We rent handling robots to press shops for weeks or months at a time. We need a floor-standing six-axis robot, with a gripper, that takes steel pressings out of a press and stacks them. Units run two shifts in oil mist and scale dust, get knocked, and are moved by whatever fork-lift or crane the site has. Site fitters must be able to change a motor, or the wrist's cables, without dismantling the arm. Customers also fit grippers of their own. If power or a gripper cable fails, the arm must stay where it is and keep hold of the pressing.

The maker welds, grinds, turns, mills, cuts gears and works sheet and tube. Its suppliers offer mouldings, extrusions, forgings, castings of all usual kinds and machine elements.

| Need | Target or limit |
|---|---|
| Volume | 1,500 a year |
| Load at tool flange, gripper included | 120 kg |
| Pressing | up to 40 kg, tilted by up to 40° |
| Reach, swivel axis to tool flange | at least 2,500 mm |
| Axis speeds, base to flange | 100, 110, 100, 205, 150, 210 °/s |
| Swivel | at least 270° |
| Repeatability | ±0.5 mm |
| Mass with gripper | at most 2,000 kg |
| Width, arm folded | at most 1,500 mm |
| Fork-lift tines | 125 × 50 mm, 1,250 mm over their outsides |
| Tool flange | ISO 9409-1-125-6-M10 |
| Our cabinets | 200 V three-phase servo supply, two size 24 B connectors |
| Overrun of a main axis at full speed and load, brake failed | stopped by the arm without damage to its frame |
| Motor change on site | at most 2 h |
| Price without cabinet | about €45,000 |

The designer's answer:

**What full reach asks of the shoulder**

I number the axes J1 to J6 from the floor. J2 sits 200 mm ahead of J1 and 1,050 above the floor. The lower arm is 1,000 long, the forearm 1,400, and the flange lies 215 beyond the wrist centre. The forearm's axis runs 250 above the elbow. With the lower arm leaning 72°, reach is 200 + 1,000 sin 72° + √(1,615² + 250²) = 2,785 mm. With the gripper hanging it is 2,573.

With the wrist straight and its centre 520 mm from J5, the payload alone asks 1,177 N × 1.936 m = 2,280 N m about the elbow. J2 carries about 335 kg at the elbow (estimated), which is 335 × 9.81 × 0.951 = 3,130 N m before the arm's own weight.

**Where the elbow's motor goes**

A motor and reducer at the elbow weigh 35 + 48 = 83 kg. They would add 770 N m to J2 and swing more than a metre out from J1. I put them on the shoulder axis instead, opposite J2's. A 650 mm crank and a rear link drive the elbow housing's tail. This costs iron, which the 2,000 kg limit allows, and the iron stays near J1. A 160 kg counterweight on the crank balances the bare forearm.

Both motors drive their reducers directly, in line with the axis. That makes 1,300 mm over the motors, inside the 1,500 limit.

**Carrying the lower arm**

J2's drive is rated at 4,100 N m, so gravity alone would use most of it. A larger drive would cost more and widen the shoulder. Gas cylinders leak, and rented units are serviced late. Two cans with nested coil springs do the job. At 72° each rod is drawn out 203 mm and pulls 14.8 × 312 + 9.9 × 292 = 7,500 N. The lever about J2 is 0.25 m, so the pair gives back about 3,740 N m.

**Six drives from two motors**

The price aim settles this: one 4.5 kW motor serves J1 to J4, and one 1.4 kW motor serves J5 and J6. J4's motor is larger than its reducer needs, but it saves a type to buy and to keep as a spare. J2 and J3 also share a type of reducer. All reducers are cycloidal, for low play and shock capacity.

| Axis | Ratio | Rated, N m | Speed at motor limit, °/s |
|---|---|---|---|
| J1 | 119 | 3,000 | 151 |
| J2, J3 | 161 | 4,100 | 112 |
| J4 | 88 | 980 | 205 |
| J5 | 126 | 780 | 190 |
| J6 | 81 | 410 | 296 |

Each rating is the lesser of the reducer's and the motor's at 85% efficiency; for J2, 30 × 161 × 0.85 = 4,100. With an estimated 2,500 kg m² at full reach, J1's peak of 7,800 N m brings the arm to 100°/s in 0.56 s.

**Castings, and where aluminium pays**

At 1,500 a year, patterns and core boxes are soon paid for. Weldments of these shapes would need long welding and stress relief, and die-casting tools this large would not pay back. Sand casting gives hollow sections with seats, bosses and cable ways in one piece. It asks for 3 mm of machining stock, rounded corners, and risers or chills at heavy places.

The large castings that J2 must swing are A356 aluminium aged to T6, except the rear link and the wrist body. The lower arm is a box with 14 mm walls. Base, table and counterweight are grey iron. Turret, crank, link and wrist body are ductile iron because they take shocks. Flat covers are 3 mm laser-cut steel.

**Joints that come apart and go back true**

Turret, counterweight, fork and gear cover are each placed by a pilot or one round dowel, and a diamond pin only clocks them. A fork or gear cover can therefore be exchanged without fitting. The elbow turns on two 30212 taper roller bearings and the link on four 30206, all set with shims. The two 250 mm bearing seats in aluminium are 0.09 tight. That grip is gone after about 35 K of warming, so a screwed retainer clamps each outer ring.

**A gripper that lets go only when told**

Vacuum cups could lift 40 kg, but they lose it at a hole in the pressing or a torn hose. Electromagnets drop it when a wire breaks. Three permanent magnets with release coils hold 3 × 2.5 = 7.5 kN on thick steel, against 0.4 kN of weight. The magnet plate gives way by 40 mm on landing, guided by a central ram.

The gripper weighs about 75 kg, which leaves 45 for the pressing. Held level with 40 kg it asks 75 × 9.81 × 0.6 + 40 × 9.81 × 0.853 = 776 N m of J5. The wrist is rated for 610, which is 120 kg at 520 mm. Tilted by 45° it asks 549.

**Cables through turning joints**

Cables looped round the outside of J1 and J4 would soon be torn off in a press shop, so both have hollow reducers. Between its clamps the J1 bundle is 615 mm long and twists by 150 / 0.615 = 244° a metre. The robot cable bears 390. The wrist has a harness of its own, which plugs into four sockets in the elbow's tail, so it can be changed alone.

**When an axis runs past its end**

J1 works over 300°. At 151.5° each way a dog under the table meets a one-shot buffer that absorbs 3.8 kJ, the energy of the loaded arm at full reach and speed. A 2.5 kJ buffer on a bar across the turret stops the crank when the forearm rises too far; downwards J3 has no buffer. The bar's buffer is met with the forearm 31.5° above level. With the lower arm at 72° the crank would then stand 90 + 72 + 31.5 = 194° from it, so the elbow's tail strikes the arm first. J2 has only two small rubber buffers. If its control limit and its brake both fail, the arm meets iron with up to 110 kN. Before release J2 must get one-shot crash buffers at both ends in place of the rubber ones, J3 must get them downwards, and both ends of the fold between forearm and lower arm need them against an overrun of either axis. They have to be sized together with the castings that take their force, and will cost some travel. The model doesn't have them yet: it still has the rubber buffers at J2, and none for J3 downwards or for the fold.

**Lifting it**

Two steel pockets stand above the shoulder motors, 188 × 88 mm inside and 1,120 between centres, so most of the robot's weight hangs below the forks. Each carries 1,730 × 9.81 / 2 = 8.5 kN. Four M20 eyes on the base's feet take slings. Their load under slanting slings, and the slings' way past turret and arm, must be worked out before a crane lifts it.

**Building and servicing**

The order is base, J1 reducer, table and turret; then arm and crank, joined on the bench and lowered between the cheeks; then shoulder reducers from outside, elbow, link, counterweight, forearm and wrist. Harnesses go in before the flat covers, the balancers are hung with the arm upright, and the gripper comes last.

J1's motor leaves through the turret's open back, J2's and J3's straight outwards, J4's backwards, J5's under one flat cover and J6's upwards out of the wrist. The arm is propped first, because its brakes are in the motors. Grease nipples, drain plugs and lip seals serve the main joints.

**Check against the brief**

- Volume: not shown. The processes suit 1,500 a year, but machining and assembly hours have to be set against the maker's capacity.
- Load, 120 kg: met; the payload's 2,280 N m about the elbow against J3's 4,100, at most 1,220 at J2, with its balancers, against 4,100, and 610 at the wrist against 780.
- Pressing: met by the wrist; 40 kg tilted by 45°. Above 20 kg it may not be held with the gripper level.
- Reach: met, 2,785 mm. The new buffers of J2 and the fold will shorten it, but 2,500 needs only 42° of lean: 200 + 1,000 sin 42° + 1,634 = 2,503. With the gripper hanging it needs 62°, which must be checked once the buffers are sized.
- Speeds: met at the motors' limits; J2, J3 and J4 have little or no reserve.
- Swivel: met, 300°.
- Repeatability: to be tested.
- Mass: met, 1,730 kg estimated.
- Width: met, 1,320 mm over the pockets.
- Tines: met; they lie 500 to 625 mm from the middle, and the pockets are open from 466 to 654 and 88 high.
- Tool flange, supply and connectors: met; six M10 on a 125 mm circle, 200 V motors, two size 24 B sockets.
- Overrun: to be tested for J1, once its inertia is worked out, as the estimate leaves its buffer no reserve, and for J3 upwards with the lower arm near upright; missed for J3 upwards with the lower arm far forward, for J3 downwards, which has no buffer, and for J2, whose buffers only cushion a slow overrun.
- Power failure: the arm holds, with 35 × 161 = 5,600 N m of brake at J2 and J3 and 12 × 126 = 1,500 at J5, all above the loads listed here. Grip on thin sheet is to be tested.
- Motor change in 2 h: to be tested.
- Price: not costed. Shared motors and reducers, sand castings and flat covers serve it.
- Two shifts, oil mist, dust and knocks: not shown. The life of reducers, bearings and springs must be calculated, the motors' protection class specified, and guards added to the shoulder motors.
- Customers' grippers: they find the flange and two 24 V poles, but no air or signal lines; the buyer must say which are needed.

One more weak spot: the gripper's lead bends tightly at the end of J6's travel, so it is a wearing part until it gets a wider loop or J6 less travel.

design.py (build123d, millimetres) builds the pieces and their assembly, and ends with product, the parts list, where each made piece names the folder of its shop programs. Its other words: bodies: what moves as one, the first standing still; joins: how the copies of a body hold; joints: a tree, each at 0 in the pose drawn; holds_by: the pair that keeps a setting, or hand, or load; stops: copies that meet at the end of a range; loops: pins that close a linkage; couples: gears, screws, belts and cables; springs: their two ends; order: each copy with the way it comes from, and how far; show: about six seconds of the product at work; stands: false if it is held, hung or bolted down; mounted: what a wall, door or bench holds; yearly: how many are made in a year; spec: the ratings, loads, sizes and flows of such a product; drives: what moves each axis; tools: tool points with their payload; harnesses: wires and cables with their ends, holds and runs, cut to length. Part 1 of 6:

FILE: design.py
import math
from collections import namedtuple
from contextlib import contextmanager
from itertools import count

from build123d import *


X, Y, Z = Vector(1, 0, 0), Vector(0, 1, 0), Vector(0, 0, 1)  # the robot faces -y; +x is its left
ON_FACE = (Align.CENTER, Align.CENTER, Align.MIN)

# ---------------------------------------------------------------- axes and pose
SHOULDER_Z = 1050  # floor to J2
SHOULDER_Y = -200  # J1 to J2
ARM_LENGTH = 1000  # J2 to J3, and the rear link
FOREARM_RISE = 250  # J3 to the J4 axis
FOREARM_LENGTH = 1400  # J3 to the wrist centre, along J4
FLANGE_DROP = 215  # wrist centre to the tool flange
CRANK_LENGTH = 650  # crank and elbow tail
EAR_RISE = 250  # J2 to the balancers' lower pins
SWIVEL, LEAN, DIP = 35, -6, 22  # turret on the base, arm from upright, forearm below level

# ---------------------------------------------------------------- shop sizes
STOCK = 3  # machining allowance on castings
LEAD_IN = 1  # chamfer of seats and spigots
EDGE_BREAK = 0.5  # milled chamfer of open plate and tube edges; on castings and weldments, cut edges are deburred by hand before painting
PLAY = 0.04  # comes off a shaft that slips into its seat
PILOT_PLAY = 0.1  # comes off a large pilot
SHRINK, TIGHT, SNUG, LIGHT = 0.09, 0.06, 0.03, 0.02  # interference of a ring that is fitted warm, of a press fit, and of a bearing ring in a bored and in a ground seat
SLIDE = 0.02  # comes off a ground shaft in a bearing ring that is set by shims
SHIM, END_FLOAT = 1, 0.5  # shim packs set the taper bearings' preload; steady bearings stand off their shoulders
NIP = 0.1  # a bearing ring stands proud of its seat by this, so that its retainer clamps it
DRILL_POINT = 140
PITCH = {4: 0.7, 5: 0.8, 6: 1, 8: 1.25, 10: 1.5, 12: 1.75, 16: 2, 20: 2.5}
CLEAR = {4: 4.5, 5: 5.5, 6: 6.6, 8: 9, 10: 11, 12: 13.5, 16: 17.5, 20: 22}
HEAD = {4: 7, 5: 8.5, 6: 10, 8: 13, 10: 16, 12: 18, 16: 24, 20: 30}  # ISO 4762
HEX_KEY = {4: 3, 5: 4, 6: 5, 8: 6, 10: 8, 12: 10, 16: 14, 20: 17}
SHEET = 3  # covers and brackets
Port = namedtuple("Port", "d pitch length")
GREASE_PLUG, HUB_PLUG = Port(8, 1, 8), Port(12, 1.5, 10)  # DIN 906: the taper tightens and seals in the parallel thread

# ---------------------------------------------------------------- motors, reducers and gears
Motor = namedtuple("Motor", "frame flange length cap pilot bolt_circle bolt shaft shaft_length key key_top power coder brake")
MAIN_MOTOR = Motor(174, 20, 437, 56, 114.3, 200, 12, 35, 79, 10, 20.5, 337, 408, 60)
WRIST_MOTOR = Motor(130, 14, 280, 58, 110, 145, 8, 24, 54, 8, 15, 190, 250, None)
PILOT_LENGTH, SHAFT_SHOULDER = 3, 4  # from the flange
Plug = namedtuple("Plug", "socket body rise spout")  # angled round plugs with a coupling nut
POWER_PLUG, CODER_PLUG, SMALL_PLUG = Plug(32, 38, 62, 50), Plug(26, 32, 56, 40), Plug(16, 21, 26, 26)
SOCKET_RISE, SOCKET_THREAD = 16, 10
O_RINGS = {"Motor": 125, "Table": 315, "Turret": 515, "Adapter": 295, "Hub": 215, "Bend": 70, "Turn": 145, "Flange": 78}  # bores
RING_CORD, GROOVE_WIDTH, GROOVE_DEPTH = 3, 4.4, 2.3  # 23% squeeze, 70% fill

# A reducer stands on its output face, z = 0; its case flange runs from seat to seat + rim.
Reducer = namedtuple("Reducer", "length body flange seat rim case_circle case_bolt case_count carrier out_circle out_bolt out_count sun hollow ratio")
SWIVEL_REDUCER = Reducer(120, 375, 440, 61, 25, 410, 12, 12, 330, 270, 16, 9, 150, 110, 35.61)
SHOULDER_REDUCER = Reducer(95, 284, 344, 75, 20, 320, 12, 16, 245, 156, 16, 15, 56, 0, 161)
ROLL_REDUCER = Reducer(100, 205, 250, 82, 18, 230, 8, 12, 180, 130, 10, 9, 100, 66, 36.75)
BEND_REDUCER = Reducer(72, 158, 190, 49, 12, 174, 8, 12, 136, 100, 10, 9, 32, 0, 81)
TURN_REDUCER = Reducer(67, 146, 180, 55, 12, 164, 6, 12, 124, 100, 8, 12, 38, 0, 81)

Gear = namedtuple("Gear", "module teeth width")  # spur gears, 20 degrees
J1_PINION, J1_WHEEL = Gear(3, 27, 27), Gear(3, 93, 25)
J4_PINION, J4_WHEEL = Gear(2.5, 26, 24), Gear(2.5, 62, 22)
J5_PINION, J5_IDLER, J5_WHEEL = Gear(2.5, 36, 18), Gear(2.5, 96, 18), Gear(2.5, 56, 18)
BACKLASH = 0.15

Bearing = namedtuple("Bearing", "bore outside width")
Taper = namedtuple("Taper", "bore outside width cone cup roller rollers angle lean apex reach")  # catalogue sizes
ELBOW_BEARING = Taper(60, 110, 23.75, 22, 19, 11.8, 19, 14.931, 13.126, -170.172, 187.151)  # 30212
LINK_BEARING = Taper(30, 62, 17.25, 16, 14, 7.5, 16, 13.856, 11.927, -100.123, 111.295)  # 30206
HUB_BEARING, TRUNNION_BEARING, IDLER_BEARING = Bearing(200, 250, 24), Bearing(100, 125, 13), Bearing(25, 47, 12)
ROLL_SEAL, PIPE_SEAL, TUBE_SEAL = Bearing(200, 230, 15), Bearing(60, 80, 8), Bearing(100, 120, 12)
ELBOW_SEAL, LINK_SEAL, ROD_WIPER = Bearing(75, 110, 12), Bearing(40, 62, 6), Bearing(25, 35, 7)
RETAINER = Bearing(ROLL_SEAL.outside, 288, 16)  # clamps a hub bearing's outer ring
RETAINER_CIRCLE, RETAINER_COUNT, RETAINER_GRIP = 268, 16, 9
BORE_CAP = (100, 10)  # shuts the inner side of the J2, J3 and elbow grease rooms
PIN_BUSH, ROD_BUSH, POST_BUSH = Bearing(30, 34, 25), Bearing(25, 28, 30), Bearing(16, 18, 10)
EYE_BUSH, EYE_BUSH_FLANGE = Bearing(30, 34, 16), (42, 2)
JOINT_DOWEL, TOOL_PIN, COVER_PIN = (12, 30), (10, 20), (6, 20)  # diameter, length
Diamond = namedtuple("Diamond", "shank sunk head proud")
JOINT_DIAMOND, PLATE_DIAMOND, COVER_DIAMOND = Diamond(12, 16, 10, 15), Diamond(10, 12, 8, 10), Diamond(6, 12, 5, 10)  # locating pins with a small head
DIAMOND_LAND, DIAMOND_FLANK = 0.2, 30  # share of the diameter, and degrees; beside a round dowel or a pilot, such a pin takes up 0.1 each way in their distance
CRASH_BUFFER = (50, 80, 12)  # diameter, length, stud; it crushes 60 at 42 kN, 2.5 kJ, and is renewed after a crash
SWIVEL_BUFFER = (55, 100, 12)  # J1's crush 75 at 51 kN, and stop the loaded arm at full reach and speed without the brake

Clamp = namedtuple("Clamp", "bore height span")  # bought cable clamps, 24 long
TRUNK_CLAMP, ARM_CLAMP, WRIST_CLAMP = Clamp(27, 44, 48), Clamp(15, 36, 40), Clamp(12, 32, 34)
MOTOR_CLAMP, J6_CLAMP, LEAD_CLAMP = Clamp(13, 22, 26), Clamp(9, 20, 24), Clamp(8, 20, 24)
Socket = namedtuple("Socket", "barrel thread flats plug")  # round bulkhead sockets, each with its lock nut and a straight plug of this length
LARGE_SOCKET, SMALL_SOCKET = Socket(23, 20, 26, 64), Socket(SMALL_PLUG.socket, 16, 20, 38)
SOCKET_TAIL, SOCKET_PITCH, SOCKET_NUT = 22, 1.5, 4


def centres(a, b):
    return a.module * (a.teeth + b.teeth) / 2


# ---------------------------------------------------------------- base and table
BASE_RADIUS, BASE_HEIGHT, BASE_WALL = 300, 190, 16
COLLAR_RADIUS, COLLAR_TOP = 285, 234
DECK_Z, DECK_THICKNESS = 150, 30  # seat of the J1 reducer
BOX_HALF, BOX_BACK = 250, 470  # cable box behind the base
FOOT_RADIUS, FOOT_HEIGHT = 70, 45
FEET = [(side * x, y) for x, y in ((290, -290), (320, 350)) for side in (-1, 1)]
ANCHORS = [Vector(x, y, FOOT_HEIGHT) + Vector(-y, x).normalized() * side * 34 for x, y in FEET for side in (-1, 1)]  # for M20
SIDE_STRIP_Y = 268
SPOT_FACE = 2
FOOT_SEAT = FOOT_HEIGHT - SPOT_FACE
EYE_BOLTS = [(side * x, y, FOOT_SEAT) for x, y in ((248, -248), (305, 255)) for side in (-1, 1)]  # four slings enclose the folded arm's centre of gravity
J1_DRAIN, DRAIN_PIPE = Vector(-SWIVEL_REDUCER.body / 2, 0, 136), (12, 125)  # J1's grease leaves at the foot of its reducer; diameter and length of the pipe
BASE_CLAMP, TRAY_THICKNESS, TRAY_EDGES = Vector(TRUNK_CLAMP.height / 2, 0, 92), 8, (46, 84)  # on the J1 axis; it comes out of the base with the socket plate
STOP_BLOCK, STOP_BLOCK_Y, STOP_MITRE = (100, 60, 90), 372, 25  # the dog's nose meets a buffer at 151.5 degrees each way
PANEL, PANEL_THICKNESS, PANEL_Z = (420, 160), 6, 100  # socket plate
SOCKET_FLANGE, SOCKET_WINDOW, SOCKET_SCREWS, SOCKET_XS = (44, 140), (36, 112), (32, 130), (-130, -30)  # size 24 B bulkhead housings
BATTERY_BOX, BATTERY_X = (130, 110, 80), 110
TABLE_RADIUS, TABLE_BOTTOM, TABLE_TOP, TABLE_PILOT = 325, 240, 278, 304
TABLE_SEAT = DECK_Z + SWIVEL_REDUCER.seat + SWIVEL_REDUCER.rim
DOG_THICKNESS, DOG_NOSE, DOG_REACH, DOG_CIRCLE, DOG_ANGLES = 25, 64, 388, 626, (-105, -90, -75)
PILOT_RISE = 4
J1_GEAR_Z = 284

# ---------------------------------------------------------------- turret
FLANGE_RADIUS, FLANGE_TOP, FLANGE_CIRCLE = 300, 300, 550
FLANGE_GRIP = FLANGE_TOP - SPOT_FACE - TABLE_TOP
FLANGE_ANGLES = [-90 + side * (40 + 25 * k) for side in (-1, 1) for k in range(4)] + [50, 75, 105]
FOOT_LANDS = (172, 254)  # radii between which the foot is relieved
COLUMN_RADIUS, TURRET_WALL, TURRET_FLOOR, TURRET_BACK = 243, 14, 338, 10
CHEEK_IN, CHEEK_OUT, CHEEK_RADIUS, CHEEK_SEAT, RECESS_RADIUS = 135, 232, 210, 160, 182
CHEEK_FOOT_Y = -272  # front edge of each cheek where it runs down the turret
SHIELD_ROWS = [(420, 212, -308, -356), (540, 215, -320, -368), (660, 221, -342, -391), (780, 229, -378, -427), (900, 237, -426, -474)]  # z, half width, corner y, crown y
LEDGE_Y, LEDGE_Z, LEDGE_SLOPE = -400, 898, 35
HOOD_X, HOOD_RADIUS, HOOD_START, HOOD_PAD = 272, 234, 17, 34  # pads for the fork-lift pockets
POCKET_SCREWS = [(side * y, z) for side in (-1, 1) for y, z in ((191, 85), (148, 148))]
EAR_IN, EAR_OUT = 212, 250
EAR_SEAT, EAR_SEAT_DEPTH, EAR_DIMPLE = 40, 32, 5
J1_MOTOR_ANGLE, J1_MOTOR_Z = 120, 380
SIDE_COVER, SIDE_COVER_AT = (134, 144), (240, -198, 755)
CABLE_COVER, CABLE_COVER_AT = (116, 188), (254, -58, 648)
COVER_EDGE = 13  # edge to screw
CHEEK_CLAMP, CHEEK_PAD_HOLES = (-40, 790), [(-CHEEK_OUT - 3, -16, z) for z in (824, 875)]
BRACKET_AT, BRACKET, BRACKET_WALL, REAR_BUFFER = Vector(-182, TURRET_BACK + 2, 1020), (64, 115), 16, Y * 113
# A crash of J2 strikes with up to 110 kN: a ledge under the bracket's heel takes the blow, and its moment leaves the top screw under its preload
BRACKET_LEDGE, BRACKET_SCREWS = 22, [Z * -32, Z * -62, Z * -92]
STOP_BAR, STOP_BAR_Z, J3_STOP_DIP = (500, 50), 631, -31.5  # length, side; its buffer meets the crank's heel at this dip
CLAMP_BAR, TURRET_CLAMP = 8, Vector(-TRUNK_CLAMP.height / 2, CABLE_COVER_AT[1], 690)  # its screws face the left hand hole
CABLE_TUBE_BORE, CABLE_TUBE_FLANGE, CABLE_TUBE_BOTTOM = 90, 134, 112
ADAPTER_FLANGE, ADAPTER_HEIGHT, ADAPTER_BOSS, ADAPTER_PILOT = 14, 33, 280, 290
OUTPUT_X = CHEEK_SEAT - SHOULDER_REDUCER.seat
ADAPTER_X = CHEEK_SEAT + SHOULDER_REDUCER.rim
POCKET_TUBE, POCKET_AT, POCKET_PLATE = (200, 100, 6, 436), (560, 175), 25  # width, height, wall, length; x and height over J2
POCKET_WEB_Z = (100, 180)  # each web runs on under the tube

# ---------------------------------------------------------------- lower arm, crank and link
HUB_RADIUS, HUB_X, HUB_BORE, ARM_WALL = 178, 130, 296, 14
ARM_ROWS = [(260, 124, -175, 135, 28), (334, 131, -175, 134, 34), (408, 156, -174, 131, 48), (482, 186, -171, 126, 64), (556, 198, -166, 122, 71), (630, 199, -160, 118, 72),
            (704, 199, -152, 113, 72), (778, 199, -142, 108, 68), (852, 198, -127, 102, 60), (926, 197, -107, 94, 50), (1000, 196, -82, 82, 40)]  # z, half width, front y, back y, corner
PRONG_IN, PRONG_OUT, PRONG_RADIUS, CROTCH_Z = 136, 200, 90, 830
TAIL_RECESS, TAIL_RECESS_SLOPE, TAIL_RECESS_CHAMFER = (0, -62, 930), 24, 8  # a point of its floor; floor and sides are walls, so that the arm is a closed box up to the elbow
ARM_HAND_HOLE, CROTCH_WINDOW = 90, (-70, 70, -116, -40, 36)  # the one faces the upper cable clamp, the cables leave through the other; both carry the core
NECK_X, NECK_RADIUS = 58, 143
HUB_BEARING_X = NECK_X - RETAINER.width - HUB_BEARING.width
HUB_CAP_X, HUB_OUTLET_X, HUB_OUTLET = 56, 75.5, Y.rotate(Axis.X, -60)  # grease passes right through each shoulder reducer
CRANK_HUB_RADIUS, CRANK_HUB_X, V_RING = 160, 66, (300, 313)
LINK_X, LINK_EYE, LINK_WIDTH, FORK_GAP, FORK_WIDTH = 85, 96, 52, 58, 90
LINK_PIN_SEAT, LINK_PIN_HEAD, LINK_PIN_NOSE = 40, 52, 25
CRANK_END, WEIGHT_SEAT_Z = 760, -80
WEIGHT_SCREWS, WEIGHT_DOWELS = ([(LINK_X + side * 26, WEIGHT_SEAT_Z + z) for side in (-1, 1) for z in rows] for rows in ((-28, 28), (0,)))
WEIGHT_OUTLINE = [(496, 42, 12), (815, 180, 25), (860, 135, 25), (860, -90, 30), (800, -175, 30), (630, -175, 25)]  # the sloping front clears the J1 motor
WEIGHT_HALF, WEIGHT_BULGE = 185, 278
ARM_CLAMP_LOW, ARM_CLAMP_HIGH = (-62, 180, 215), (0, -128, 700)
ARM_COVER, ARM_COVER_AT, ARM_RIB = (116, 136), Vector(-50, 214, 313), 14  # over the cables where they enter the arm

# ---------------------------------------------------------------- balancers, measured down from the elbow
CAN_X, CAN_DIAMETER, CAN_WALL, CAN_TOP, CAN_BOTTOM, CAN_PLATE, CAN_SPIGOT = 310, 200, 4, 90, 669, 10, 6
LUG_RADIUS, EYE_WIDTH, EYE_FACES, EYE_NECK = 36, 32, 29, 58
ROD_THREAD, ROD_END, PISTON_TOP, PISTON_THICKNESS = 20, 46, 126, 16  # piston
ROD_NOSE, ROD_FLATS = 26, 22
ROD_LOCK_Z, ROD_LOCK_GROOVE = -6.5, 10  # a set screw in the rod's groove locks the eye at whatever angle it comes tight; a jam nut locks the piston
CAN_BORE, SPRING_STEP, GUIDE_BAND = CAN_DIAMETER - 2 * CAN_WALL, 8, Bearing(188.6, 191.6, 9.7)  # the can is cylinder tube with a finished bore; a step centres each spring
Spring = namedtuple("Spring", "wire outer coils free")
OUTER_SPRING, INNER_SPRING = Spring(16, 176, 11, 620), Spring(12, 120, 17, 584)
EAR_DISTANCE = math.sqrt(ARM_LENGTH**2 + EAR_RISE**2 - 2 * ARM_LENGTH * EAR_RISE * math.cos(math.radians(LEAN)))
ROD_OUT = EAR_DISTANCE - (ARM_LENGTH - EAR_RISE)
SPRING_SEAT = CAN_BOTTOM - CAN_PLATE - CAN_SPIGOT
SPRING_FITTED = SPRING_SEAT - PISTON_TOP - PISTON_THICKNESS - ROD_OUT
INNER_FITTED = SPRING_FITTED - 2 * SPRING_STEP
ROD_LENGTH = ARM_LENGTH - EAR_RISE - EYE_NECK - PISTON_TOP - 2 * PISTON_THICKNESS  # shoulder to shoulder

# ---------------------------------------------------------------- elbow housing and forearm, from the elbow
HOUSING_HALF, BEAM_WALL, HOUSING_BOTTOM, TAIL_WALL_Y, TAIL_RADIUS = 130, 18, -80, 535, 54
BEAM_TOP, GUSSET_Y, GUSSET_ROWS = 136, (60, 99), [(110, 35), (HOUSING_HALF, 60)]  # x, radius of the run-out, which passes under the gear cover
BARREL_RADIUS, BARREL_FRONT, BARREL_BACK, FRONT_RING, BACK_RING = 133, -145, 110, 160, 150
GEAR_COVER_CIRCLE, GEAR_COVER_BACK, J4_GEAR_Y, J4_MOTOR_Y = 276, 174, 125, 243
GEAR_COVER_ANGLES = (-40, 0, 45, 90, 135, 180, 220)
DOWEL_ANGLES = (20, 160)  # they hold the J4 gears' centre distance
J4_MOTOR_Z = FOREARM_RISE - centres(J4_PINION, J4_WHEEL)
ROLL_BEARING_Y = -105
TOP_PAD_Z, TOP_SCREWS = 408, [(side * 62, y) for side in (-1, 1) for y in (-95, 60)]
TOP_BRACKET = (-110, 150, -112, 80, 70)  # from x, to x, from y, to y, depth of its flange
GUARD = (-162, 30, 73, 100)  # from x, to x, top, depth
TAIL_CLAMP = (10, 240, 16)  # hangs under a rib; its screws are driven through the floor
FLOOR_END, CABLE_WINDOW = 304, (-70, 32, -20, 173)
SLOT_SLOPE, SLOT_ROOF, SLOT_ROOF_END = 20, 15, 596  # a roof joins the fork's cheeks; it follows the link at the tightest fold
PLUG_PLATE, PLUG_PLATE_Y = (-86, -2, 32), 425  # from x, to x, top; the wrist's harness plugs in here
PLUG_PLATE_SCREWS = [(-70, y, HOUSING_BOTTOM) for y in (444, 495)]
TAIL_SOCKETS = {"tail J5": ("Power socket", -24, 10), "tail J6": ("Power socket", -24, -32), "tail signal": ("Signal socket", -64, 10), "tail tool": ("Tool socket", -64, -32)}  # x, z
SOCKETS = {"Power socket": LARGE_SOCKET, "Signal socket": LARGE_SOCKET, "Tool socket": SMALL_SOCKET}
ELBOW_BOSS_RADIUS, ELBOW_CAP_X, ELBOW_CONE_X = 72, 73, 118
TUBE_ROOT, TUBE_END, TUBE_FLANGE, TUBE_WALL = -147, -835, (260, 204, 25), 11
TUBE_ROWS = [(-215, 125, 125), (-365, 122, 122), (-515, 121, 121), (-665, 119, 117), (-815, 110, 98)]  # y, half width, half height
TUBE_SCREWS, TUBE_PILOT = [(sx * 110, sz * 82) for sx in (-1, 1) for sz in (-1, 1)], 150
SLEEVE_SWELL = 0.05  # the wear sleeve grows by this when it is shrunk on, and is ground so much smaller
WEAR_SLEEVE = Bearing(184, ROLL_SEAL.bore - PLAY - SLEEVE_SWELL, 52)
TUBE_DOWEL_X = -106  # the pilot centres the fork, and one diamond pin clocks it

# ---------------------------------------------------------------- wrist, from the wrist centre
FORK_BACK = FOREARM_LENGTH + TUBE_END
FORK_IN, FORK_RIGHT, FORK_LEFT, FORK_HALF, FORK_ROOM, FORK_CROTCH = 95, -170, 150, 105, 88, 250
GEAR_CASE = [(-165, 160, 105), (250, 142, 60), (415, 86, 24)]  # upper half of the right prong and its cover: y, z, radius
GEAR_CASE_RIM, WRIST_COVER_DEPTH, WRIST_COVER_WALL = 19, 36, 6
GASKET, GASKET_SET = 1.5, 1.2  # free and tightened
GEAR_CASE_SCREWS = [(y, side * z) for y, z in ((-152, 79), (-75, 145), (90, 139), (237, 132), (400, 76)) for side in (-1, 1)]
J5_IDLER_Y = centres(J5_WHEEL, J5_IDLER)
J5_MOTOR_Y = J5_IDLER_Y + centres(J5_IDLER, J5_PINION)
J5_MOTOR_X, J5_GEAR_X, J5_OUTPUT_X = -140, -194, -89
LEFT_SEAM, LEFT_END, SEAM_GAP = 275, 548, 1  # the two flat covers on the left
SEAM_RIB = (22, 8)  # width, depth; both covers lie on it
NOSE_COVER_SCREWS = [(-96, 0), *[(y, side * 96) for y in (0, 135, LEFT_SEAM - 17) for side in (-1, 1)]]
MOTOR_COVER_SCREWS = [(y, side * 96) for y in (LEFT_SEAM + 17, 415, 525) for side in (-1, 1)]
TRUNNION_X, TRUNNION_BORE, TRUNNION_CIRCLE, TRUNNION_PILOT = 100, 66, 82, 97
WRIST_HALF, WRIST_RADIUS, WRIST_BARREL, WRIST_BOTTOM, J6_MOTOR_Z = 92, 98, 90, -128, -80
TOOL_FLANGE, TOOL_CIRCLE, TOOL_PILOT = 160, 125, 80  # ISO 9409-1-125-6-M10
J6_OUTPUT_Z = WRIST_BOTTOM - TURN_REDUCER.length

# ---------------------------------------------------------------- gripper, measured down from the tool flange
CONE_FLANGE, CONE_LENGTH, DISC_THICKNESS, COLUMN_DIAMETER, COLUMN_LENGTH, GRIPPER_PILOT = 15, 87, 14, 130, 208, 80
TIE_CIRCLE, COLUMN_DOWEL_CIRCLE, COLUMN_DOWEL_ANGLE, RAM_GUIDE = 56, 76, 45, 114  # the magnet plate's ram runs in two bushes in the column
PLATE_DIAMETER, UPPER_PLATE, LOWER_PLATE, PLATE_GAP, PLATE_TRAVEL = 500, 10, 12, 135, 40
POST_CIRCLE, POST_ANGLE, MAGNET_CIRCLE, MAGNET_ANGLE = 430, 96, 380, 36
POST_PLAY = 0.3  # the posts only keep the plate from turning, and end its travel
GRIPPER_SPRING = Spring(4, 40, 12, 160)
STEM, MAGNET = (36, 82), (125, 90)  # diameter, length
JUNCTION_BOX, JUNCTION_AT, JUNCTION_GLAND = (64, 58, 98), (102, -42), 18
UPPER_PLATE_Z = CONE_LENGTH + DISC_THICKNESS + COLUMN_LENGTH + UPPER_PLATE  # to its underside
LOWER_PLATE_Z = UPPER_PLATE_Z + PLATE_GAP + LOWER_PLATE


# ================================================================ features
def facing(at, way):
    """The plane through a point whose normal is way."""
    return Plane(at, x_dir=Y if abs(Vector(way).X) > 0.99 else X - Vector(way) * Vector(way).X, z_dir=way)


def polar(radius, angle):
    return radius * math.cos(math.radians(angle)), radius * math.sin(math.radians(angle))


def ring(at, way, circle, number, start=0):
    return [facing(at, way).from_local_coords(polar(circle / 2, start + 360 * k / number)) for k in range(number)]


def corners(width, height):
    return [(sx * width / 2, sy * height / 2) for sx in (-1, 1) for sy in (-1, 1)]


def shifted(points, by):
    return [Vector(p) + by for p in points]


def outline(points):
    """A face through (u, v) or (u, v, corner radius)."""
    area = sum(a[0] * b[1] - a[1] * b[0] for a, b in zip(points, [*points[1:], points[0]]))
    with BuildSketch() as sketch:
        Polygon(*[p[:2] for p in (points if area > 0 else points[::-1])], align=None)
        for u, v, radius in [p for p in points if len(p) == 3]:
            fillet(sketch.vertices().sort_by_distance((u, v, 0))[0], radius)
    return sketch.face()


def oblong(u0, u1, v0, v1, radius=0):
    return [(u, v, radius) if radius else (u, v) for u, v in ((u0, v0), (u1, v0), (u1, v1), (u0, v1))]


def centred(width, height, radius=0, at=(0, 0)):
    return oblong(at[0] - width / 2, at[0] + width / 2, at[1] - height / 2, at[1] + height / 2, radius)


def slab(axis, start, end, points, edge=0):
    """An outline, drawn in (y, z), (x, z) or (x, y), extruded along "x", "y" or "z"; edge rounds its two rims."""
    low, high = sorted((start, end))
    plane = {"x": Plane.YZ.offset(low), "y": Plane.XZ.offset(-high), "z": Plane.XY.offset(low)}[axis]
    face = plane * outline(points)
    with BuildPart() as part:
        extrude(face, high - low, dir=plane.z_dir)
        if edge:
            rims = part.edges().group_by(Axis(plane.origin, plane.z_dir))
            fillet(rims[0] + rims[-1], edge)
    return part.part


def turned(profile, at=(0, 0, 0), way=Z):
    """An outline in (radius, length) revolved about an axis."""
    face = Plane.XZ * outline(profile)
    with BuildPart() as part:
        revolve(face, Axis.Z)
    return part.part if (at, way) == ((0, 0, 0), Z) else facing(at, way) * part.part


def drum(at, way, radius, start, end, edge=0):
    """A cylinder from start to end along way, measured from at; edge rounds its far rim."""
    return turned([(0, start), (radius, start), (radius, end, edge) if edge else (radius, end), (0, end)], at, way)


def blend(shape, radius, mode=Mode.ADD):
    """Joins a shape to the part that is being built, or takes it away, with a fillet along the seam."""
    add(shape, mode=mode)
    fillet(edges(Select.NEW), radius)


def stepped(outside, inside=(), start=0, edge=0.3):
    """The profile of a turned piece from its steps (diameter, up to z) or (diameter, up to z, diameter there), outer corners chamfered."""
    def side(steps):
        points, z = [], start
        for d, to, *taper in steps:
            points += [p for p in ((d / 2, z), ((taper or [d])[0] / 2, to)) if p not in points[-1:]]
            z = to
        return points
    loop = [Vector(p) for p in side(outside) + side(inside or [(0, outside[-1][1])])[::-1]]
    profile = []
    for before, here, after in zip([loop[-1], *loop], loop, [*loop[1:], loop[0]]):
        come, go = (here - before).normalized(), (after - here).normalized()
        profile += [here - come * edge, here + go * edge] if here.X > 0 and come.cross(go).Z > 0.99 else [here]
    return [(round(p.X, 3), round(p.Y, 3)) for p in profile]


Cut = namedtuple("Cut", "kind name way at d depth other lead", defaults=(0, False))


def drill(name, way, at, d, depth, lead=False):
    return Cut("drill", name, Vector(way), [Vector(p) for p in at], d, depth, lead=lead)


def tap(name, way, at, d, depth, pitch=None):
    return Cut("tap", name, Vector(way), [Vector(p) for p in at], d, depth, pitch or PITCH[d])


def seat(name, way, floors, d, height, cored=0, lead=False):
    """A bore, counterbore or spot face, from its floor up; cored is the hole that is there before."""
    return Cut("seat", name, Vector(way), [Vector(p) for p in floors], d, height, cored, lead)


def spigot(name, way, floors, d, height, clear, lead=False):
    """A ring cut away between d and clear, from its floor up: a spigot or a groove."""
    return Cut("spigot", name, Vector(way), [Vector(p) for p in floors], d, height, clear, lead)


def flat(name, way, floors, width, length, height=STOCK):
    return Cut("flat", name, Vector(way), [Vector(p) for p in floors], width, height, length)


def back_face(name, way, floors, d, width):
    """The bite of a side-and-face cutter behind a flange."""
    return Cut("back face", name, Vector(way), [Vector(p) for p in floors], d, width)


def back_spot(name, way, floors, d, width, hole):
    """A spot face on the far side of a flange, cut through its hole."""
    return Cut("back spot", name, Vector(way), [Vector(p) for p in floors], d, width, hole)


def outlet(way, at, depth, plug=GREASE_PLUG):
    return tap("grease outlet", way, at, plug.d, depth, plug.pitch)


def cutter(cut):
    """The metal that one cut takes away, about the origin."""
    r, h, lead = cut.d / 2, cut.depth, LEAD_IN
    point = lambda radius: radius / math.tan(math.radians(DRILL_POINT / 2))
    if cut.kind == "drill":
        return turned([(0, 0), *([(r + lead, 0), (r, -lead)] if cut.lead else [(r, 0)]), (r, -h), (0, -h - point(r))])
    if cut.kind == "tap":
        core, deep = r - cut.other / 2, h + 2 * cut.other
        return turned([(0, 0), (r, 0), (r, -h), (core, -h), (core, -deep), (0, -deep - point(core))])
    if cut.kind in ("seat", "back face", "back spot"):
        return turned([(0, 0), (r, 0), *([(r, h - lead), (r + lead, h)] if cut.lead else [(r, h)]), (0, h)])
    if cut.kind == "spigot":
        return turned([(r, 0), (cut.other / 2, 0), (cut.other / 2, h), *([(r - lead, h), (r, h - lead)] if cut.lead else [(r, h)])])
    return slab("z", 0, h, oblong(-r, r, -cut.other / 2, cut.other / 2, 10))


def machine(cuts):
    """Cuts the holes, seats and faces of a list into the part that is being built."""
    tools = [facing(p, cut.way) * tool for cut in cuts for tool in [cutter(cut)] for p in cut.at]
    if tools:
        add(tools, mode=Mode.SUBTRACT)


def rims(blank, way):
    """The outline of a blank's end face, then its openings that a finger enters."""
    face = blank.faces().sort_by(Axis((0, 0, 0), way))[-1]
    return [face.outer_wire(), *[wire for wire in face.inner_wires() if wire.length > math.pi * CLEAR[20]]]


def broken(blank, way=Z):
    """A sawn or laser-cut blank with the rims of both its ends chamfered."""
    with BuildPart() as part:
        add(blank)
        chamfer([edge for side in (way, -way) for rim in rims(part.part, side) for edge in rim.edges()], EDGE_BREAK)
    return part.part


def motor_screws(motor, at, way):
    return ring(at, way, motor.bolt_circle, 4, 45)


def groove(o_ring, at, way):
    inside = O_RINGS[o_ring] - 1
    return spigot(f"{o_ring.lower()} O-ring groove", way, [Vector(at) - way * GROOVE_DEPTH], inside, GROOVE_DEPTH, inside + 2 * GROOVE_WIDTH)


def motor_seat(at, way, pilot_depth, thread):
    """Pilot, O-ring groove and four threads for a main motor's flange."""
    at = Vector(at)
    return [seat("motor pilot", way, [at - way * pilot_depth], MAIN_MOTOR.pilot, pilot_depth, 108, lead=True),
            groove("Motor", at, way),
            tap("motor screws", way, motor_screws(MAIN_MOTOR, at, way), MAIN_MOTOR.bolt, thread)]


def hub_closure(side, radius):
    """The seat of the cap that shuts a shoulder reducer's grease room, and the outlet in front of it."""
    diameter, out = BORE_CAP[0], X * side
    mouth = out * HUB_OUTLET_X + HUB_OUTLET * radius
    return [seat("cap seat", out, [out * HUB_CAP_X], diameter, OUTPUT_X - HUB_CAP_X, diameter - 2 * STOCK, lead=True),
            drill("grease way", HUB_OUTLET, [mouth], 9.5, radius - diameter / 2 + 1), outlet(HUB_OUTLET, [mouth], 15, HUB_PLUG)]


def retainer_screws(at, way):
    return ring(at, way, RETAINER_CIRCLE, RETAINER_COUNT)


def hub_bearing_seat(face, way):
    """The R7 seat of a hub bearing under the recess for its retainer, which ends flush with the face."""
    recess, cored = RETAINER.width + NIP, HUB_BEARING.outside - 2 * STOCK
    return [seat("retainer recess", way, [face - way * recess], RETAINER.outside, recess, cored, lead=True),
            seat("hub bearing seat", way, [face - way * (RETAINER.width + HUB_BEARING.width)], HUB_BEARING.outside - SHRINK, HUB_BEARING.width - NIP, 234, lead=True),
            tap("retainer screws", way, retainer_screws(face - way * recess, way), 6, 14)]


def case_screws(reducer, place, z):
    return [(place * Pos(*polar(reducer.case_circle / 2, 360 * (k + 0.5) / reducer.case_count), z)).position for k in range(reducer.case_count)]


def output_screws(reducer, place, z=0):
    return [(place * Pos(*polar(reducer.out_circle / 2, 360 * k / reducer.out_count), z)).position for k in range(reducer.out_count)]


def clamp_screws(clamp, at, way):
    return ring(at, way, clamp.span, 2)


def cover_screws(size):
    return corners(size[0] - 2 * COVER_EDGE, size[1] - 2 * COVER_EDGE) + [(size[0] / 2 - COVER_EDGE, 0)] * (size == SIDE_COVER)


# Each reducer's place, in the frame of the piece that holds it, but J2's and J3's from the shoulder
J1_PLACE = facing((0, 0, TABLE_SEAT), -Z).location
J2_PLACE, J3_PLACE = facing((-OUTPUT_X, 0, 0), -X).location, facing((OUTPUT_X, 0, 0), X).location
J4_PLACE = facing((0, BARREL_BACK - ROLL_REDUCER.length, FOREARM_RISE), Y).location
J5_PLACE = facing((J5_OUTPUT_X, 0, 0), -X).location
J6_PLACE = Location((0, 0, J6_OUTPUT_Z))
SHOULDER = Vector(0, SHOULDER_Y, SHOULDER_Z)
J1_MOTOR_AT = Vector(*polar(centres(J1_PINION, J1_WHEEL), J1_MOTOR_ANGLE), J1_MOTOR_Z)
J4_MOTOR_AT = Vector(0, J4_MOTOR_Y, J4_MOTOR_Z)
J5_MOTOR_AT = Vector(J5_MOTOR_X, J5_MOTOR_Y, 0)
LEDGE_UP = Z.rotate(Axis.X, LEDGE_SLOPE)
FRONT_BUFFER_AT = Vector(0, LEDGE_Y, LEDGE_Z) - Y.rotate(Axis.X, LEDGE_SLOPE) * 42
J3_BUFFER_AT = Vector(LINK_X, TURRET_BACK + STOP_BAR[1] / 2, STOP_BAR_Z + STOP_BAR[1] / 2)


# ================================================================ castings
PANEL_SCREWS = [(x, side * (PANEL[1] / 2 - 10)) for x in (10 - PANEL[0] / 2, 20, PANEL[0] / 2 - 10) for side in (-1, 1)]
STOP_SCREWS = [(side * 18, STOP_BLOCK_Y, BASE_HEIGHT) for side in (-1, 1)]
BASE_CUTS = [
    seat("foot soles", -Z, [(*foot, 0) for foot in FEET], 2 * FOOT_RADIUS, STOCK),
    seat("reducer seat", Z, [(0, 0, DECK_Z)], SWIVEL_REDUCER.flange + 20, STOCK, SWIVEL_REDUCER.body - 2 * STOCK),
    seat("reducer pilot", Z, [(0, 0, DECK_Z - DECK_THICKNESS - 1)], SWIVEL_REDUCER.body, DECK_THICKNESS + 1, SWIVEL_REDUCER.body - 2 * STOCK, lead=True),
    seat("washer seats", Z, shifted(ANCHORS, Z * -SPOT_FACE), 40, SPOT_FACE, lead=True),
    seat("eye seats", Z, EYE_BOLTS, 42, SPOT_FACE, lead=True),
    drill("anchor holes", Z, shifted(ANCHORS, Z * -SPOT_FACE), 24, FOOT_HEIGHT + 1, lead=True),
    drill("drain pipe", -X, [(-BASE_RADIUS, 0, J1_DRAIN.Z)], DRAIN_PIPE[0] + 2, BASE_RADIUS + J1_DRAIN.X + 1),
    tap("reducer screws", Z, case_screws(SWIVEL_REDUCER, J1_PLACE, TABLE_SEAT - DECK_Z), 12, DECK_THICKNESS + 5),
    tap("lifting eyes", Z, EYE_BOLTS, 20, FOOT_HEIGHT + 6),
    tap("stop block", Z, STOP_SCREWS, 16, 40),
    *[tap("conduit threads", X * side, [(side * (BOX_HALF + 10), SIDE_STRIP_Y, z) for z in (100, 150)], 8, 14) for side in (-1, 1)],
    tap("socket plate", Y, [(x, BOX_BACK, PANEL_Z + z) for x, z in PANEL_SCREWS], 6, 12)]


def base_casting():
    inner, sole = BASE_RADIUS - BASE_WALL, 5
    with BuildPart() as base:
        with BuildSketch(Plane.XY.offset(sole)) as plan:
            Circle(BASE_RADIUS)
            Rectangle(2 * BOX_HALF, BOX_BACK, align=(Align.CENTER, Align.MIN))
            fillet(plan.vertices().filter_by_position(Axis.Y, 100, 200), 200)
            fillet(plan.vertices().group_by(Axis.Y)[-1], 24)
        extrude(amount=BASE_HEIGHT - sole)
        fillet(base.edges().group_by(Axis.Z)[-1], 8)
        blend(drum((0, 0, 0), Z, COLLAR_RADIUS, BASE_HEIGHT - 10, COLLAR_TOP, 3), 5)
        for side in (-1, 1):
            blend(slab("x", side * (BOX_HALF - 5), side * (BOX_HALF + 10), oblong(SIDE_STRIP_Y - 16, SIDE_STRIP_Y + 16, 82, 166, 8)), 4)
        blend(slab("y", -BASE_RADIUS - 26, -BASE_RADIUS + 14, oblong(-40, 40, 110, BASE_HEIGHT - 8, 10), 4), 5)  # pad for the zero mark
        for x, y in FEET:
            reach = math.hypot(x, y) + FOOT_RADIUS
            toe = slab("z", sole, FOOT_HEIGHT, [(200, -170), (reach, -64, 55), (reach, 64, 55), (200, 170)])
            blend(Rot(0, 0, math.degrees(math.atan2(y, x))) * toe.fillet(6, toe.edges().group_by(Axis.Z)[-1]), 12)
            add(drum((x, y, 0), Z, FOOT_RADIUS - 12, -STOCK, sole))
        # hollow below and above the reducer's deck
        add(turned([(0, 0), (inner, 0), (inner, DECK_Z - DECK_THICKNESS + 4, 10), (240, DECK_Z - DECK_THICKNESS + 4, 10), (225, DECK_Z - DECK_THICKNESS, 10), (SWIVEL_REDUCER.body / 2 - STOCK, DECK_Z - DECK_THICKNESS),
                    (SWIVEL_REDUCER.body / 2 - STOCK, DECK_Z + STOCK), (226, DECK_Z + STOCK), (226, DECK_Z - 2), (COLLAR_RADIUS - BASE_WALL, DECK_Z - 2, 10),
                    (COLLAR_RADIUS - BASE_WALL, COLLAR_TOP), (0, COLLAR_TOP)]), mode=Mode.SUBTRACT)
        tunnel = slab("y", 150, BOX_BACK - BASE_WALL - 4, [(BASE_WALL - BOX_HALF, 0), (BOX_HALF - BASE_WALL, 0), (BOX_HALF - BASE_WALL, BASE_HEIGHT - BASE_WALL, 8), (BASE_WALL - BOX_HALF, BASE_HEIGHT - BASE_WALL, 8)])
        add(tunnel - drum((0, 0, 0), Z, BASE_RADIUS - 8, DECK_Z - DECK_THICKNESS, BASE_HEIGHT), mode=Mode.SUBTRACT)
        add(slab("y", BOX_BACK - 30, BOX_BACK, oblong(22 - PANEL[0] / 2, PANEL[0] / 2 - 22, PANEL_Z - 58, PANEL_Z + 58, 12)), mode=Mode.SUBTRACT)
        add(slab("z", BASE_HEIGHT - 34, BASE_HEIGHT - 2, oblong(-55, 55, STOP_BLOCK_Y - 28, STOP_BLOCK_Y + 28, 20)))
    return base.part


def make_base():
    with BuildPart() as base:
        add(base_casting())
        machine(BASE_CUTS)
    return base.part


FLANGE_SCREWS = [(*polar(FLANGE_CIRCLE / 2, angle), TABLE_TOP) for angle in FLANGE_ANGLES]
DOG_SCREWS = [(*polar(DOG_CIRCLE / 2, angle), TABLE_TOP) for angle in DOG_ANGLES]
TURRET_DOWEL = (*polar(FLANGE_CIRCLE / 2, 90), TABLE_TOP)
TABLE_GRIP = 24
TABLE_CUTS = [
    spigot("rim underside", -Z, [(0, 0, TABLE_BOTTOM)], 2 * COLLAR_RADIUS, STOCK, 2 * TABLE_RADIUS + 6),
    seat("reducer register", -Z, [(0, 0, TABLE_SEAT)], SWIVEL_REDUCER.carrier, 5, 170),
    seat("top of the pilot", Z, [(0, 0, TABLE_TOP + PILOT_RISE)], TABLE_PILOT + 12, STOCK, 280),
    spigot("turret face and pilot", Z, [(0, 0, TABLE_TOP)], TABLE_PILOT - PILOT_PLAY, PILOT_RISE, 2 * TABLE_RADIUS + 6, lead=True),
    groove("Table", Z * TABLE_SEAT, -Z), groove("Turret", Z * TABLE_TOP, Z),
    seat("counterbores", Z, output_screws(SWIVEL_REDUCER, J1_PLACE, -TABLE_GRIP), 26, TABLE_TOP + 5 - TABLE_SEAT - TABLE_GRIP),
    drill("reducer screws", Z, output_screws(SWIVEL_REDUCER, J1_PLACE, -TABLE_GRIP), CLEAR[16], TABLE_GRIP + 1),
    drill("places for the stop dog", Z, ring((0, 0, TABLE_TOP), Z, DOG_CIRCLE, 24), CLEAR[12], TABLE_TOP - TABLE_BOTTOM + 1),
    drill("dowel", Z, [TURRET_DOWEL], JOINT_DIAMOND.shank, JOINT_DIAMOND.sunk),
    tap("turret screws", Z, FLANGE_SCREWS, 16, 42)]


def table_casting():
    top, hub = TABLE_TOP + STOCK, SWIVEL_REDUCER.carrier / 2
    with BuildPart() as table:
        add(turned([(85, TABLE_SEAT - STOCK), (hub - STOCK, TABLE_SEAT - STOCK), (hub - STOCK, TABLE_SEAT - 5), (hub + 14, TABLE_SEAT - 5, 4), (hub + 24, 258, 8), (245, 258, 8), (256, TABLE_BOTTOM + 2, 6),
                    (290, TABLE_BOTTOM + 2), (290, TABLE_BOTTOM - STOCK), (TABLE_RADIUS, TABLE_BOTTOM - STOCK), (TABLE_RADIUS, top, 8), (TABLE_PILOT / 2 + STOCK, top),
                    (TABLE_PILOT / 2 + STOCK, top + PILOT_RISE), (146, top + PILOT_RISE), (144, TABLE_TOP), (85, TABLE_TOP, 4)]))
    return table.part


def make_table():
    with BuildPart() as table:
        add(table_casting())
        machine(TABLE_CUTS)
    return table.part


def cover_points(size, at, side):
    return [(side * at[0], at[1] + u, at[2] + v) for u, v in cover_screws(size)]


def cheek_cuts(side):
    out, place = X * side, Pos(SHOULDER) * (J3_PLACE if side > 0 else J2_PLACE)
    ear, body = SHOULDER + Z * EAR_RISE, SHOULDER_REDUCER.body
    return [flat("pocket pads", out, [SHOULDER + Vector(side * HOOD_X, y, 118) for y in (-170, 170)], 140, 150),
            seat("ear face", out, [ear + out * EAR_OUT], 74, STOCK),
            seat("ear pin seat", out, [ear + out * (EAR_OUT - EAR_SEAT_DEPTH - 1)], EAR_SEAT, EAR_SEAT_DEPTH + 1, lead=True),
            seat("reducer seat", out, [SHOULDER + out * CHEEK_SEAT], SHOULDER_REDUCER.flange + 4, STOCK, body - 2 * STOCK),
            seat("reducer pilot", out, [SHOULDER + out * (CHEEK_IN - 1)], body, CHEEK_SEAT - CHEEK_IN + 1, body - 2 * STOCK, lead=True),
            tap("ear set screw", Y, [ear + out * (EAR_OUT - EAR_SEAT_DEPTH / 2) + Y * 53], 8, 37),
            tap("adapter screws", out, case_screws(SHOULDER_REDUCER, place, SHOULDER_REDUCER.seat), 12, 30),
            tap("pocket screws", out, [SHOULDER + Vector(side * HOOD_X, y, z) for y, z in POCKET_SCREWS], 12, 28),
            tap("side cover", out, cover_points(SIDE_COVER, SIDE_COVER_AT, side), 8, 42),
            tap("cable cover", out, cover_points(CABLE_COVER, CABLE_COVER_AT, side), 8, 16),
            tap("cable clamp", out, [Vector(side * CHEEK_OUT, *CHEEK_CLAMP) + Z * end * MOTOR_CLAMP.span / 2 for end in (-1, 1)], 6, 19)]


TUBE_FLANGE_SCREWS = ring((0, 0, TURRET_FLOOR), Z, 118, 3, 60)

BAR_SCREWS = [(side * (STOP_BAR[0] / 2 - 16), TURRET_BACK, STOP_BAR_Z) for side in (-1, 1)]
J1_INLET = (*polar(130, 70), TURRET_FLOOR)
TURRET_CUTS = [
    seat("outer land", -Z, [(0, 0, TABLE_TOP)], 2 * FLANGE_RADIUS + 4, STOCK, 2 * FOOT_LANDS[1]),
    seat("inner land", -Z, [(0, 0, TABLE_TOP)], 2 * FOOT_LANDS[0] + 4, STOCK, TABLE_PILOT - 2 * STOCK),
    seat("table register", -Z, [(0, 0, TABLE_TOP + 6)], TABLE_PILOT, 6, TABLE_PILOT - 2 * STOCK, lead=True),
    flat("motor pad", Z, [J1_MOTOR_AT + Y], 181, 181),
    *motor_seat(J1_MOTOR_AT, Z, 6, 26),
    seat("cable tube pilot", -Z, [(0, 0, TURRET_FLOOR + 1)], TUBE_SEAL.bore, 18, TUBE_SEAL.bore - 2 * STOCK),
    seat("cable tube face", Z, [(0, 0, TURRET_FLOOR)], CABLE_TUBE_FLANGE + 4, STOCK, TUBE_SEAL.bore - 2 * STOCK),
    *cheek_cuts(-1), *cheek_cuts(1),
    drill("flange screws", -Z, FLANGE_SCREWS, CLEAR[16], FLANGE_TOP - TABLE_TOP + 1),
    back_spot("head seats", -Z, shifted(FLANGE_SCREWS, Z * (FLANGE_GRIP + 2 * SPOT_FACE)), HEAD[16] + 2, 2 * SPOT_FACE, CLEAR[16]),
    drill("dowel", -Z, [TURRET_DOWEL], JOINT_DIAMOND.head, FLANGE_TOP - TABLE_TOP + 1),
    tap("cable tube", Z, TUBE_FLANGE_SCREWS, 6, 20),
    tap("grease inlet", Z, [J1_INLET], 6, 20),
    tap("stop bar", Y, BAR_SCREWS, 16, 28),
    tap("front buffer", LEDGE_UP, [FRONT_BUFFER_AT], 10, 32),
    flat("bracket seat", -X, [BRACKET_AT + (BRACKET[0] / 2 + 4, BRACKET_LEDGE / 2 + 6, 70 - BRACKET[1])], BRACKET_LEDGE + 12, 140, BRACKET[0] + 8),
    tap("buffer bracket", Y, shifted(BRACKET_SCREWS, BRACKET_AT), 16, 27),
    tap("clip threads", -X, CHEEK_PAD_HOLES, 6, 10)]


def shield(wall=0):
    """The turret's bowed front; with a wall, the room behind it."""
    sections = []
    for z, half, corner, crown in SHIELD_ROWS:
        half, corner, crown = half - wall, corner + wall, crown + wall
        with BuildSketch(Plane.XY.offset(z)) as section:
            with BuildLine():
                Polyline((-half, corner), (-half, -110 + wall), (half, -110 + wall), (half, corner))
                ThreePointArc((half, corner), (0, crown), (-half, corner))
            make_face()
            fillet(section.vertices(), 26 - wall)
        sections.append(section.sketch)
    drop = 200 * math.tan(math.radians(LEDGE_SLOPE))
    locators = [slab("x", side * (168 - wall), side * 250, oblong(-400, -304 + wall, 400, 478 + wall, 6)) for side in (-1, 1)]
    with BuildPart() as front:
        loft(sections, ruled=bool(wall))
        if wall:
            add(slab("x", -250, 250, [(0, SHIELD_ROWS[0][0] + wall), (0, 850), (LEDGE_Y - 10, 850), (LEDGE_Y - 210, 850 - drop), (LEDGE_Y - 210, SHIELD_ROWS[0][0] + wall)]), mode=Mode.INTERSECT)
            add(locators, mode=Mode.SUBTRACT)
        else:
            fillet(front.edges().group_by(Axis.Z)[0], 12)
            add(locators, mode=Mode.SUBTRACT)
            add(slab("x", -250, 250, [(0, LEDGE_Z), (LEDGE_Y, LEDGE_Z, 40), (LEDGE_Y - 200, LEDGE_Z - drop), (LEDGE_Y - 200, 950), (0, 950)]), mode=Mode.SUBTRACT)
            fillet(front.edges(Select.NEW), 7)
    return front.part


def turret_cheek():
    """The left cheek with its hood, ear and cover pads."""
    front, top = SHOULDER_Y - CHEEK_RADIUS, SHOULDER_Z + CHEEK_RADIUS
    with BuildPart() as hood:
        add(turned([(150, 170), (CHEEK_RADIUS - 3, 170), (CHEEK_RADIUS, 196, 90), (HOOD_RADIUS, 250, 40), (HOOD_RADIUS, HOOD_X + STOCK), (150, HOOD_X + STOCK)], SHOULDER, X))
        add(Pos(SHOULDER) * slab("y", -300, 300, [(180, -70), (228, 46, 70), (300, 74), (300, 300), (180, 300)]), mode=Mode.INTERSECT)  # both ends sweep down into the cheek
        add(Pos(SHOULDER) * slab("x", EAR_OUT - 2, 300, [(0, 0), polar(400, HOOD_START + HOOD_PAD), polar(400, 180 - HOOD_START - HOOD_PAD)]), mode=Mode.SUBTRACT)
    with BuildPart() as cheek:
        add(slab("x", CHEEK_IN, CHEEK_OUT, [(TURRET_BACK + 2, 505, 25), (TURRET_BACK + 2, top, CHEEK_RADIUS - 1), (front, top, CHEEK_RADIUS - 1), (front, 904, 40), (front - 15, 876, 17), (CHEEK_FOOT_Y, 790, 25), (CHEEK_FOOT_Y, 505, 25)], 16))
        add(hood.part)
        add(Pos(SHOULDER) * slab("x", EAR_IN, EAR_OUT + STOCK, [(-100, 168), (100, 168), (54, 228, 40), (46, 305, 44), (-46, 305, 44), (-54, 228, 40)], 6))
        blend([slab("x", 200, x, oblong(y - width / 2 - 3, y + width / 2 + back, z - height / 2 - 3, z + height / 2 + 3, 10))
               for (width, height), (x, y, z), back in ((SIDE_COVER, SIDE_COVER_AT, 3), (CABLE_COVER, CABLE_COVER_AT, 20))], 3)
        add(drum(SHOULDER, X, RECESS_RADIUS, 300, CHEEK_SEAT + STOCK, 5), mode=Mode.SUBTRACT)
    return cheek.part


def bracket_pad():
    """The seat of the rear buffer's bracket behind the right cheek, with the ledge under it."""
    half, heel = BRACKET[0] / 2, STOCK - BRACKET[1]
    return Pos(BRACKET_AT) * slab("x", -half - 3, half + 3, [(-10, 3), (STOCK, 3), (STOCK, heel, 7), (BRACKET_LEDGE, heel), (BRACKET_LEDGE, heel - 24, 5), (-8, heel - 42, 10), (-50, heel)])


def turret_casting():
    inner, motor = CHEEK_OUT - 16, J1_MOTOR_AT
    cheek = turret_cheek()
    with BuildPart() as room:
        add(drum((0, 0, 0), Z, COLUMN_RADIUS - TURRET_WALL, 520, TURRET_FLOOR, 10))
        add(slab("y", CHEEK_FOOT_Y + TURRET_WALL, 40, oblong(-inner, inner, 524, 905, 10)) - drum(SHOULDER, X, CHEEK_RADIUS - 4, -250, 250))
        add(drum((0, 0, 0), Z, inner - 6, 500, 800))
        add(shield(TURRET_WALL) - drum(SHOULDER, X, CHEEK_RADIUS - 6, -250, 250))
        for side in (-1, 1):
            add(slab("x", side * (CHEEK_IN + 18), side * (inner - 2), oblong(-392, -250, 835, 945, 12)) - drum(SHOULDER, X, CHEEK_RADIUS, -250, 250))
        add(slab("x", -CHEEK_IN, CHEEK_IN, [(40, 700), (40, 950), (-370, 950), (-330, 870), (-330, 700)]))
    with BuildPart() as turret:
        add(turned([(0, TABLE_TOP - STOCK), (FLANGE_RADIUS, TABLE_TOP - STOCK), (FLANGE_RADIUS, FLANGE_TOP, 4), (COLUMN_RADIUS, FLANGE_TOP, 14), (COLUMN_RADIUS, 715, 40), (200, 760), (0, 760)]))
        blend(shield(), 12)
        blend(slab("z", FLANGE_TOP - 2, 430, [(-75, -200), (-52, -292, 16), (52, -292, 16), (75, -200)]), 6)  # rib over the stop dog
        add([cheek, cheek.mirror(Plane.YZ)])
        add(Pos(SHOULDER) * slab("x", CHEEK_IN + 2, EAR_IN + 20, [(-76, 172), (76, 172), (41, 218, 40), (34, 290, 10), (-34, 290, 10), (-41, 218, 40)], 6))  # block for an overtravel switch, an option that is not fitted
        add(Pos(SHOULDER) * slab("x", CHEEK_IN, CHEEK_IN + 52, oblong(-12, 12, 226, 274, 11)), mode=Mode.SUBTRACT)
        add(room.part, mode=Mode.SUBTRACT)
        add(slab("x", -300, 300, [(TURRET_BACK, 1090), (TURRET_BACK, 520, 30), (178, TURRET_FLOOR, 30), (400, TURRET_FLOOR), (400, 1090)]), mode=Mode.SUBTRACT)  # open back
        add(bracket_pad())
        (x, y, low), (_, _, high) = CHEEK_PAD_HOLES
        add(slab("x", x, x + 8, oblong(y - 11, y + 11, low - 12, high + 14, 8)))
        add(slab("z", FLANGE_TOP - 2, J1_MOTOR_Z + STOCK, oblong(motor.X - 90, motor.X + 90, motor.Y - 88, motor.Y + 90, 22)))
        add(drum((0, 0, 0), Z, CABLE_TUBE_FLANGE / 2, TURRET_FLOOR - 2, TURRET_FLOOR + STOCK))
        for side in (-1, 1):
            add(drum(SHOULDER, X * side, RECESS_RADIUS, 300, CHEEK_SEAT + STOCK, 5), mode=Mode.SUBTRACT)
        add(drum(SHOULDER, X, SHOULDER_REDUCER.body / 2 - STOCK, -200, 200), mode=Mode.SUBTRACT)
        for (width, height), (x, y, z) in ((SIDE_COVER, SIDE_COVER_AT), (CABLE_COVER, CABLE_COVER_AT)):  # hand holes
            add(slab("x", -300, 300, oblong(y - width / 2 + 26, y + width / 2 - 26, z - height / 2 + 26, z + height / 2 - 26, 16)), mode=Mode.SUBTRACT)
        add(drum((0, 0, 0), Z, TABLE_PILOT / 2 - STOCK, 270, TURRET_FLOOR - 16, 4), mode=Mode.SUBTRACT)  # gear room
        add(turned([(FOOT_LANDS[0], 270), (FOOT_LANDS[1], 270), (FOOT_LANDS[1], TABLE_TOP + 2), (228, TABLE_TOP + 2), (228, TURRET_FLOOR - 22, 12), (FOOT_LANDS[0], TURRET_FLOOR - 22, 12)]), mode=Mode.SUBTRACT)
        add(drum((motor.X, motor.Y, 0), Z, 54, 270, 400), mode=Mode.SUBTRACT)
        add(drum((0, 0, 0), Z, TUBE_SEAL.bore / 2 - STOCK, 300, 350), mode=Mode.SUBTRACT)
    return turret.part


def make_turret():
    with BuildPart() as turret:
        add(turret_casting())
        machine(TURRET_CUTS)
    return turret.part


BRACKET_HEADS = shifted(BRACKET_SCREWS, Y * BRACKET_WALL)
BRACKET_CUTS = [
    flat("back", -Y, [Z * -BRACKET[1] / 2], BRACKET[0] + 10, BRACKET[1] + 16),
    flat("heel", -Y, [(0, BRACKET_WALL + 12, -BRACKET[1] - 12)], BRACKET[0] + 26, 24, BRACKET_WALL + 12 + STOCK),
    seat("spot faces", Y, BRACKET_HEADS, HEAD[16] + 2, 10),
    drill("screws", Y, BRACKET_HEADS, CLEAR[16], BRACKET_WALL + 1),
    tap("buffer", Z, [REAR_BUFFER], 10, BRACKET_WALL + 4),
    tap("clip thread", -X, [(-BRACKET[0] / 2, 42, -BRACKET_WALL / 2)], 6, 10)]


def buffer_bracket_casting():
    (width, height), end = BRACKET, REAR_BUFFER.Y + 40
    with BuildPart() as bracket:
        add(slab("x", -width / 2, width / 2, [(-STOCK, 0), (end, 0, 6), (end, -22, 6), (BRACKET_WALL + 6, -height - STOCK, 6), (14, -height - STOCK), (-STOCK, 14 - height)]))
        add(slab("x", BRACKET_WALL - width / 2, width / 2 - BRACKET_WALL, oblong(BRACKET_WALL + SPOT_FACE, 200, -200, -BRACKET_WALL, 5), 2), mode=Mode.SUBTRACT)
    return bracket.part


def make_buffer_bracket():
    with BuildPart() as bracket:
        add(buffer_bracket_casting())
        machine(BRACKET_CUTS)
    return bracket.part


ADAPTER_SCREWS = case_screws(SHOULDER_REDUCER, Location(), ADAPTER_FLANGE)
ADAPTER_PORTS = ring((0, 0, ADAPTER_HEIGHT), Z, 226, 2, 75)
ADAPTER_CUTS = [
    seat("joint face", -Z, [(0, 0, 0)], SHOULDER_REDUCER.flange + 6, STOCK, ADAPTER_PILOT - 2 * STOCK),
    seat("reducer register", -Z, [(0, 0, 5)], ADAPTER_PILOT, 5, 250, lead=True),
    seat("motor face", Z, [(0, 0, ADAPTER_HEIGHT)], ADAPTER_BOSS + 6, STOCK, 108),
    spigot("screw face", Z, [(0, 0, ADAPTER_FLANGE)], 298, STOCK, SHOULDER_REDUCER.flange + 6),
    groove("Adapter", (0, 0, 0), -Z),
    *motor_seat((0, 0, ADAPTER_HEIGHT), Z, 6, 18),  # blind, so that no grease passes the O-ring
    drill("ring screws", Z, ADAPTER_SCREWS, CLEAR[12], ADAPTER_FLANGE + 1),
    tap("grease inlet", Z, ADAPTER_PORTS[:1], 6, 30), outlet(Z, ADAPTER_PORTS[1:], 30)]


def adapter_casting():
    rim, boss, top = SHOULDER_REDUCER.flange / 2, ADAPTER_BOSS / 2, ADAPTER_HEIGHT + STOCK
    with BuildPart() as adapter:
        add(turned([(54, 6), (125, 6, 3), (125, 2), (ADAPTER_PILOT / 2 - STOCK, 2), (ADAPTER_PILOT / 2 - STOCK, -STOCK), (rim, -STOCK), (rim, ADAPTER_FLANGE + STOCK),
                    (boss, ADAPTER_FLANGE + STOCK, 6), (boss, top, 9), (54, top)]))
    return adapter.part


def make_motor_adapter():
    with BuildPart() as adapter:
        add(adapter_casting())
        machine(ADAPTER_CUTS)
    return adapter.part


ELBOW_SHAFT_SEAT, ELBOW_CAP, ELBOW_CAP_THICKNESS, ELBOW_CAP_CIRCLE = 75, 150, 22, 122
CAP_CORE = BORE_CAP[0] / 2 - STOCK
ARM_TOOLING, PRONG_BACK = [(0, 560), (0, 860)], Y.rotate(Axis.X, 16)
ARM_COVER_SCREWS = corners(ARM_COVER[0] - ARM_RIB, ARM_COVER[1] - 2 * COVER_EDGE)
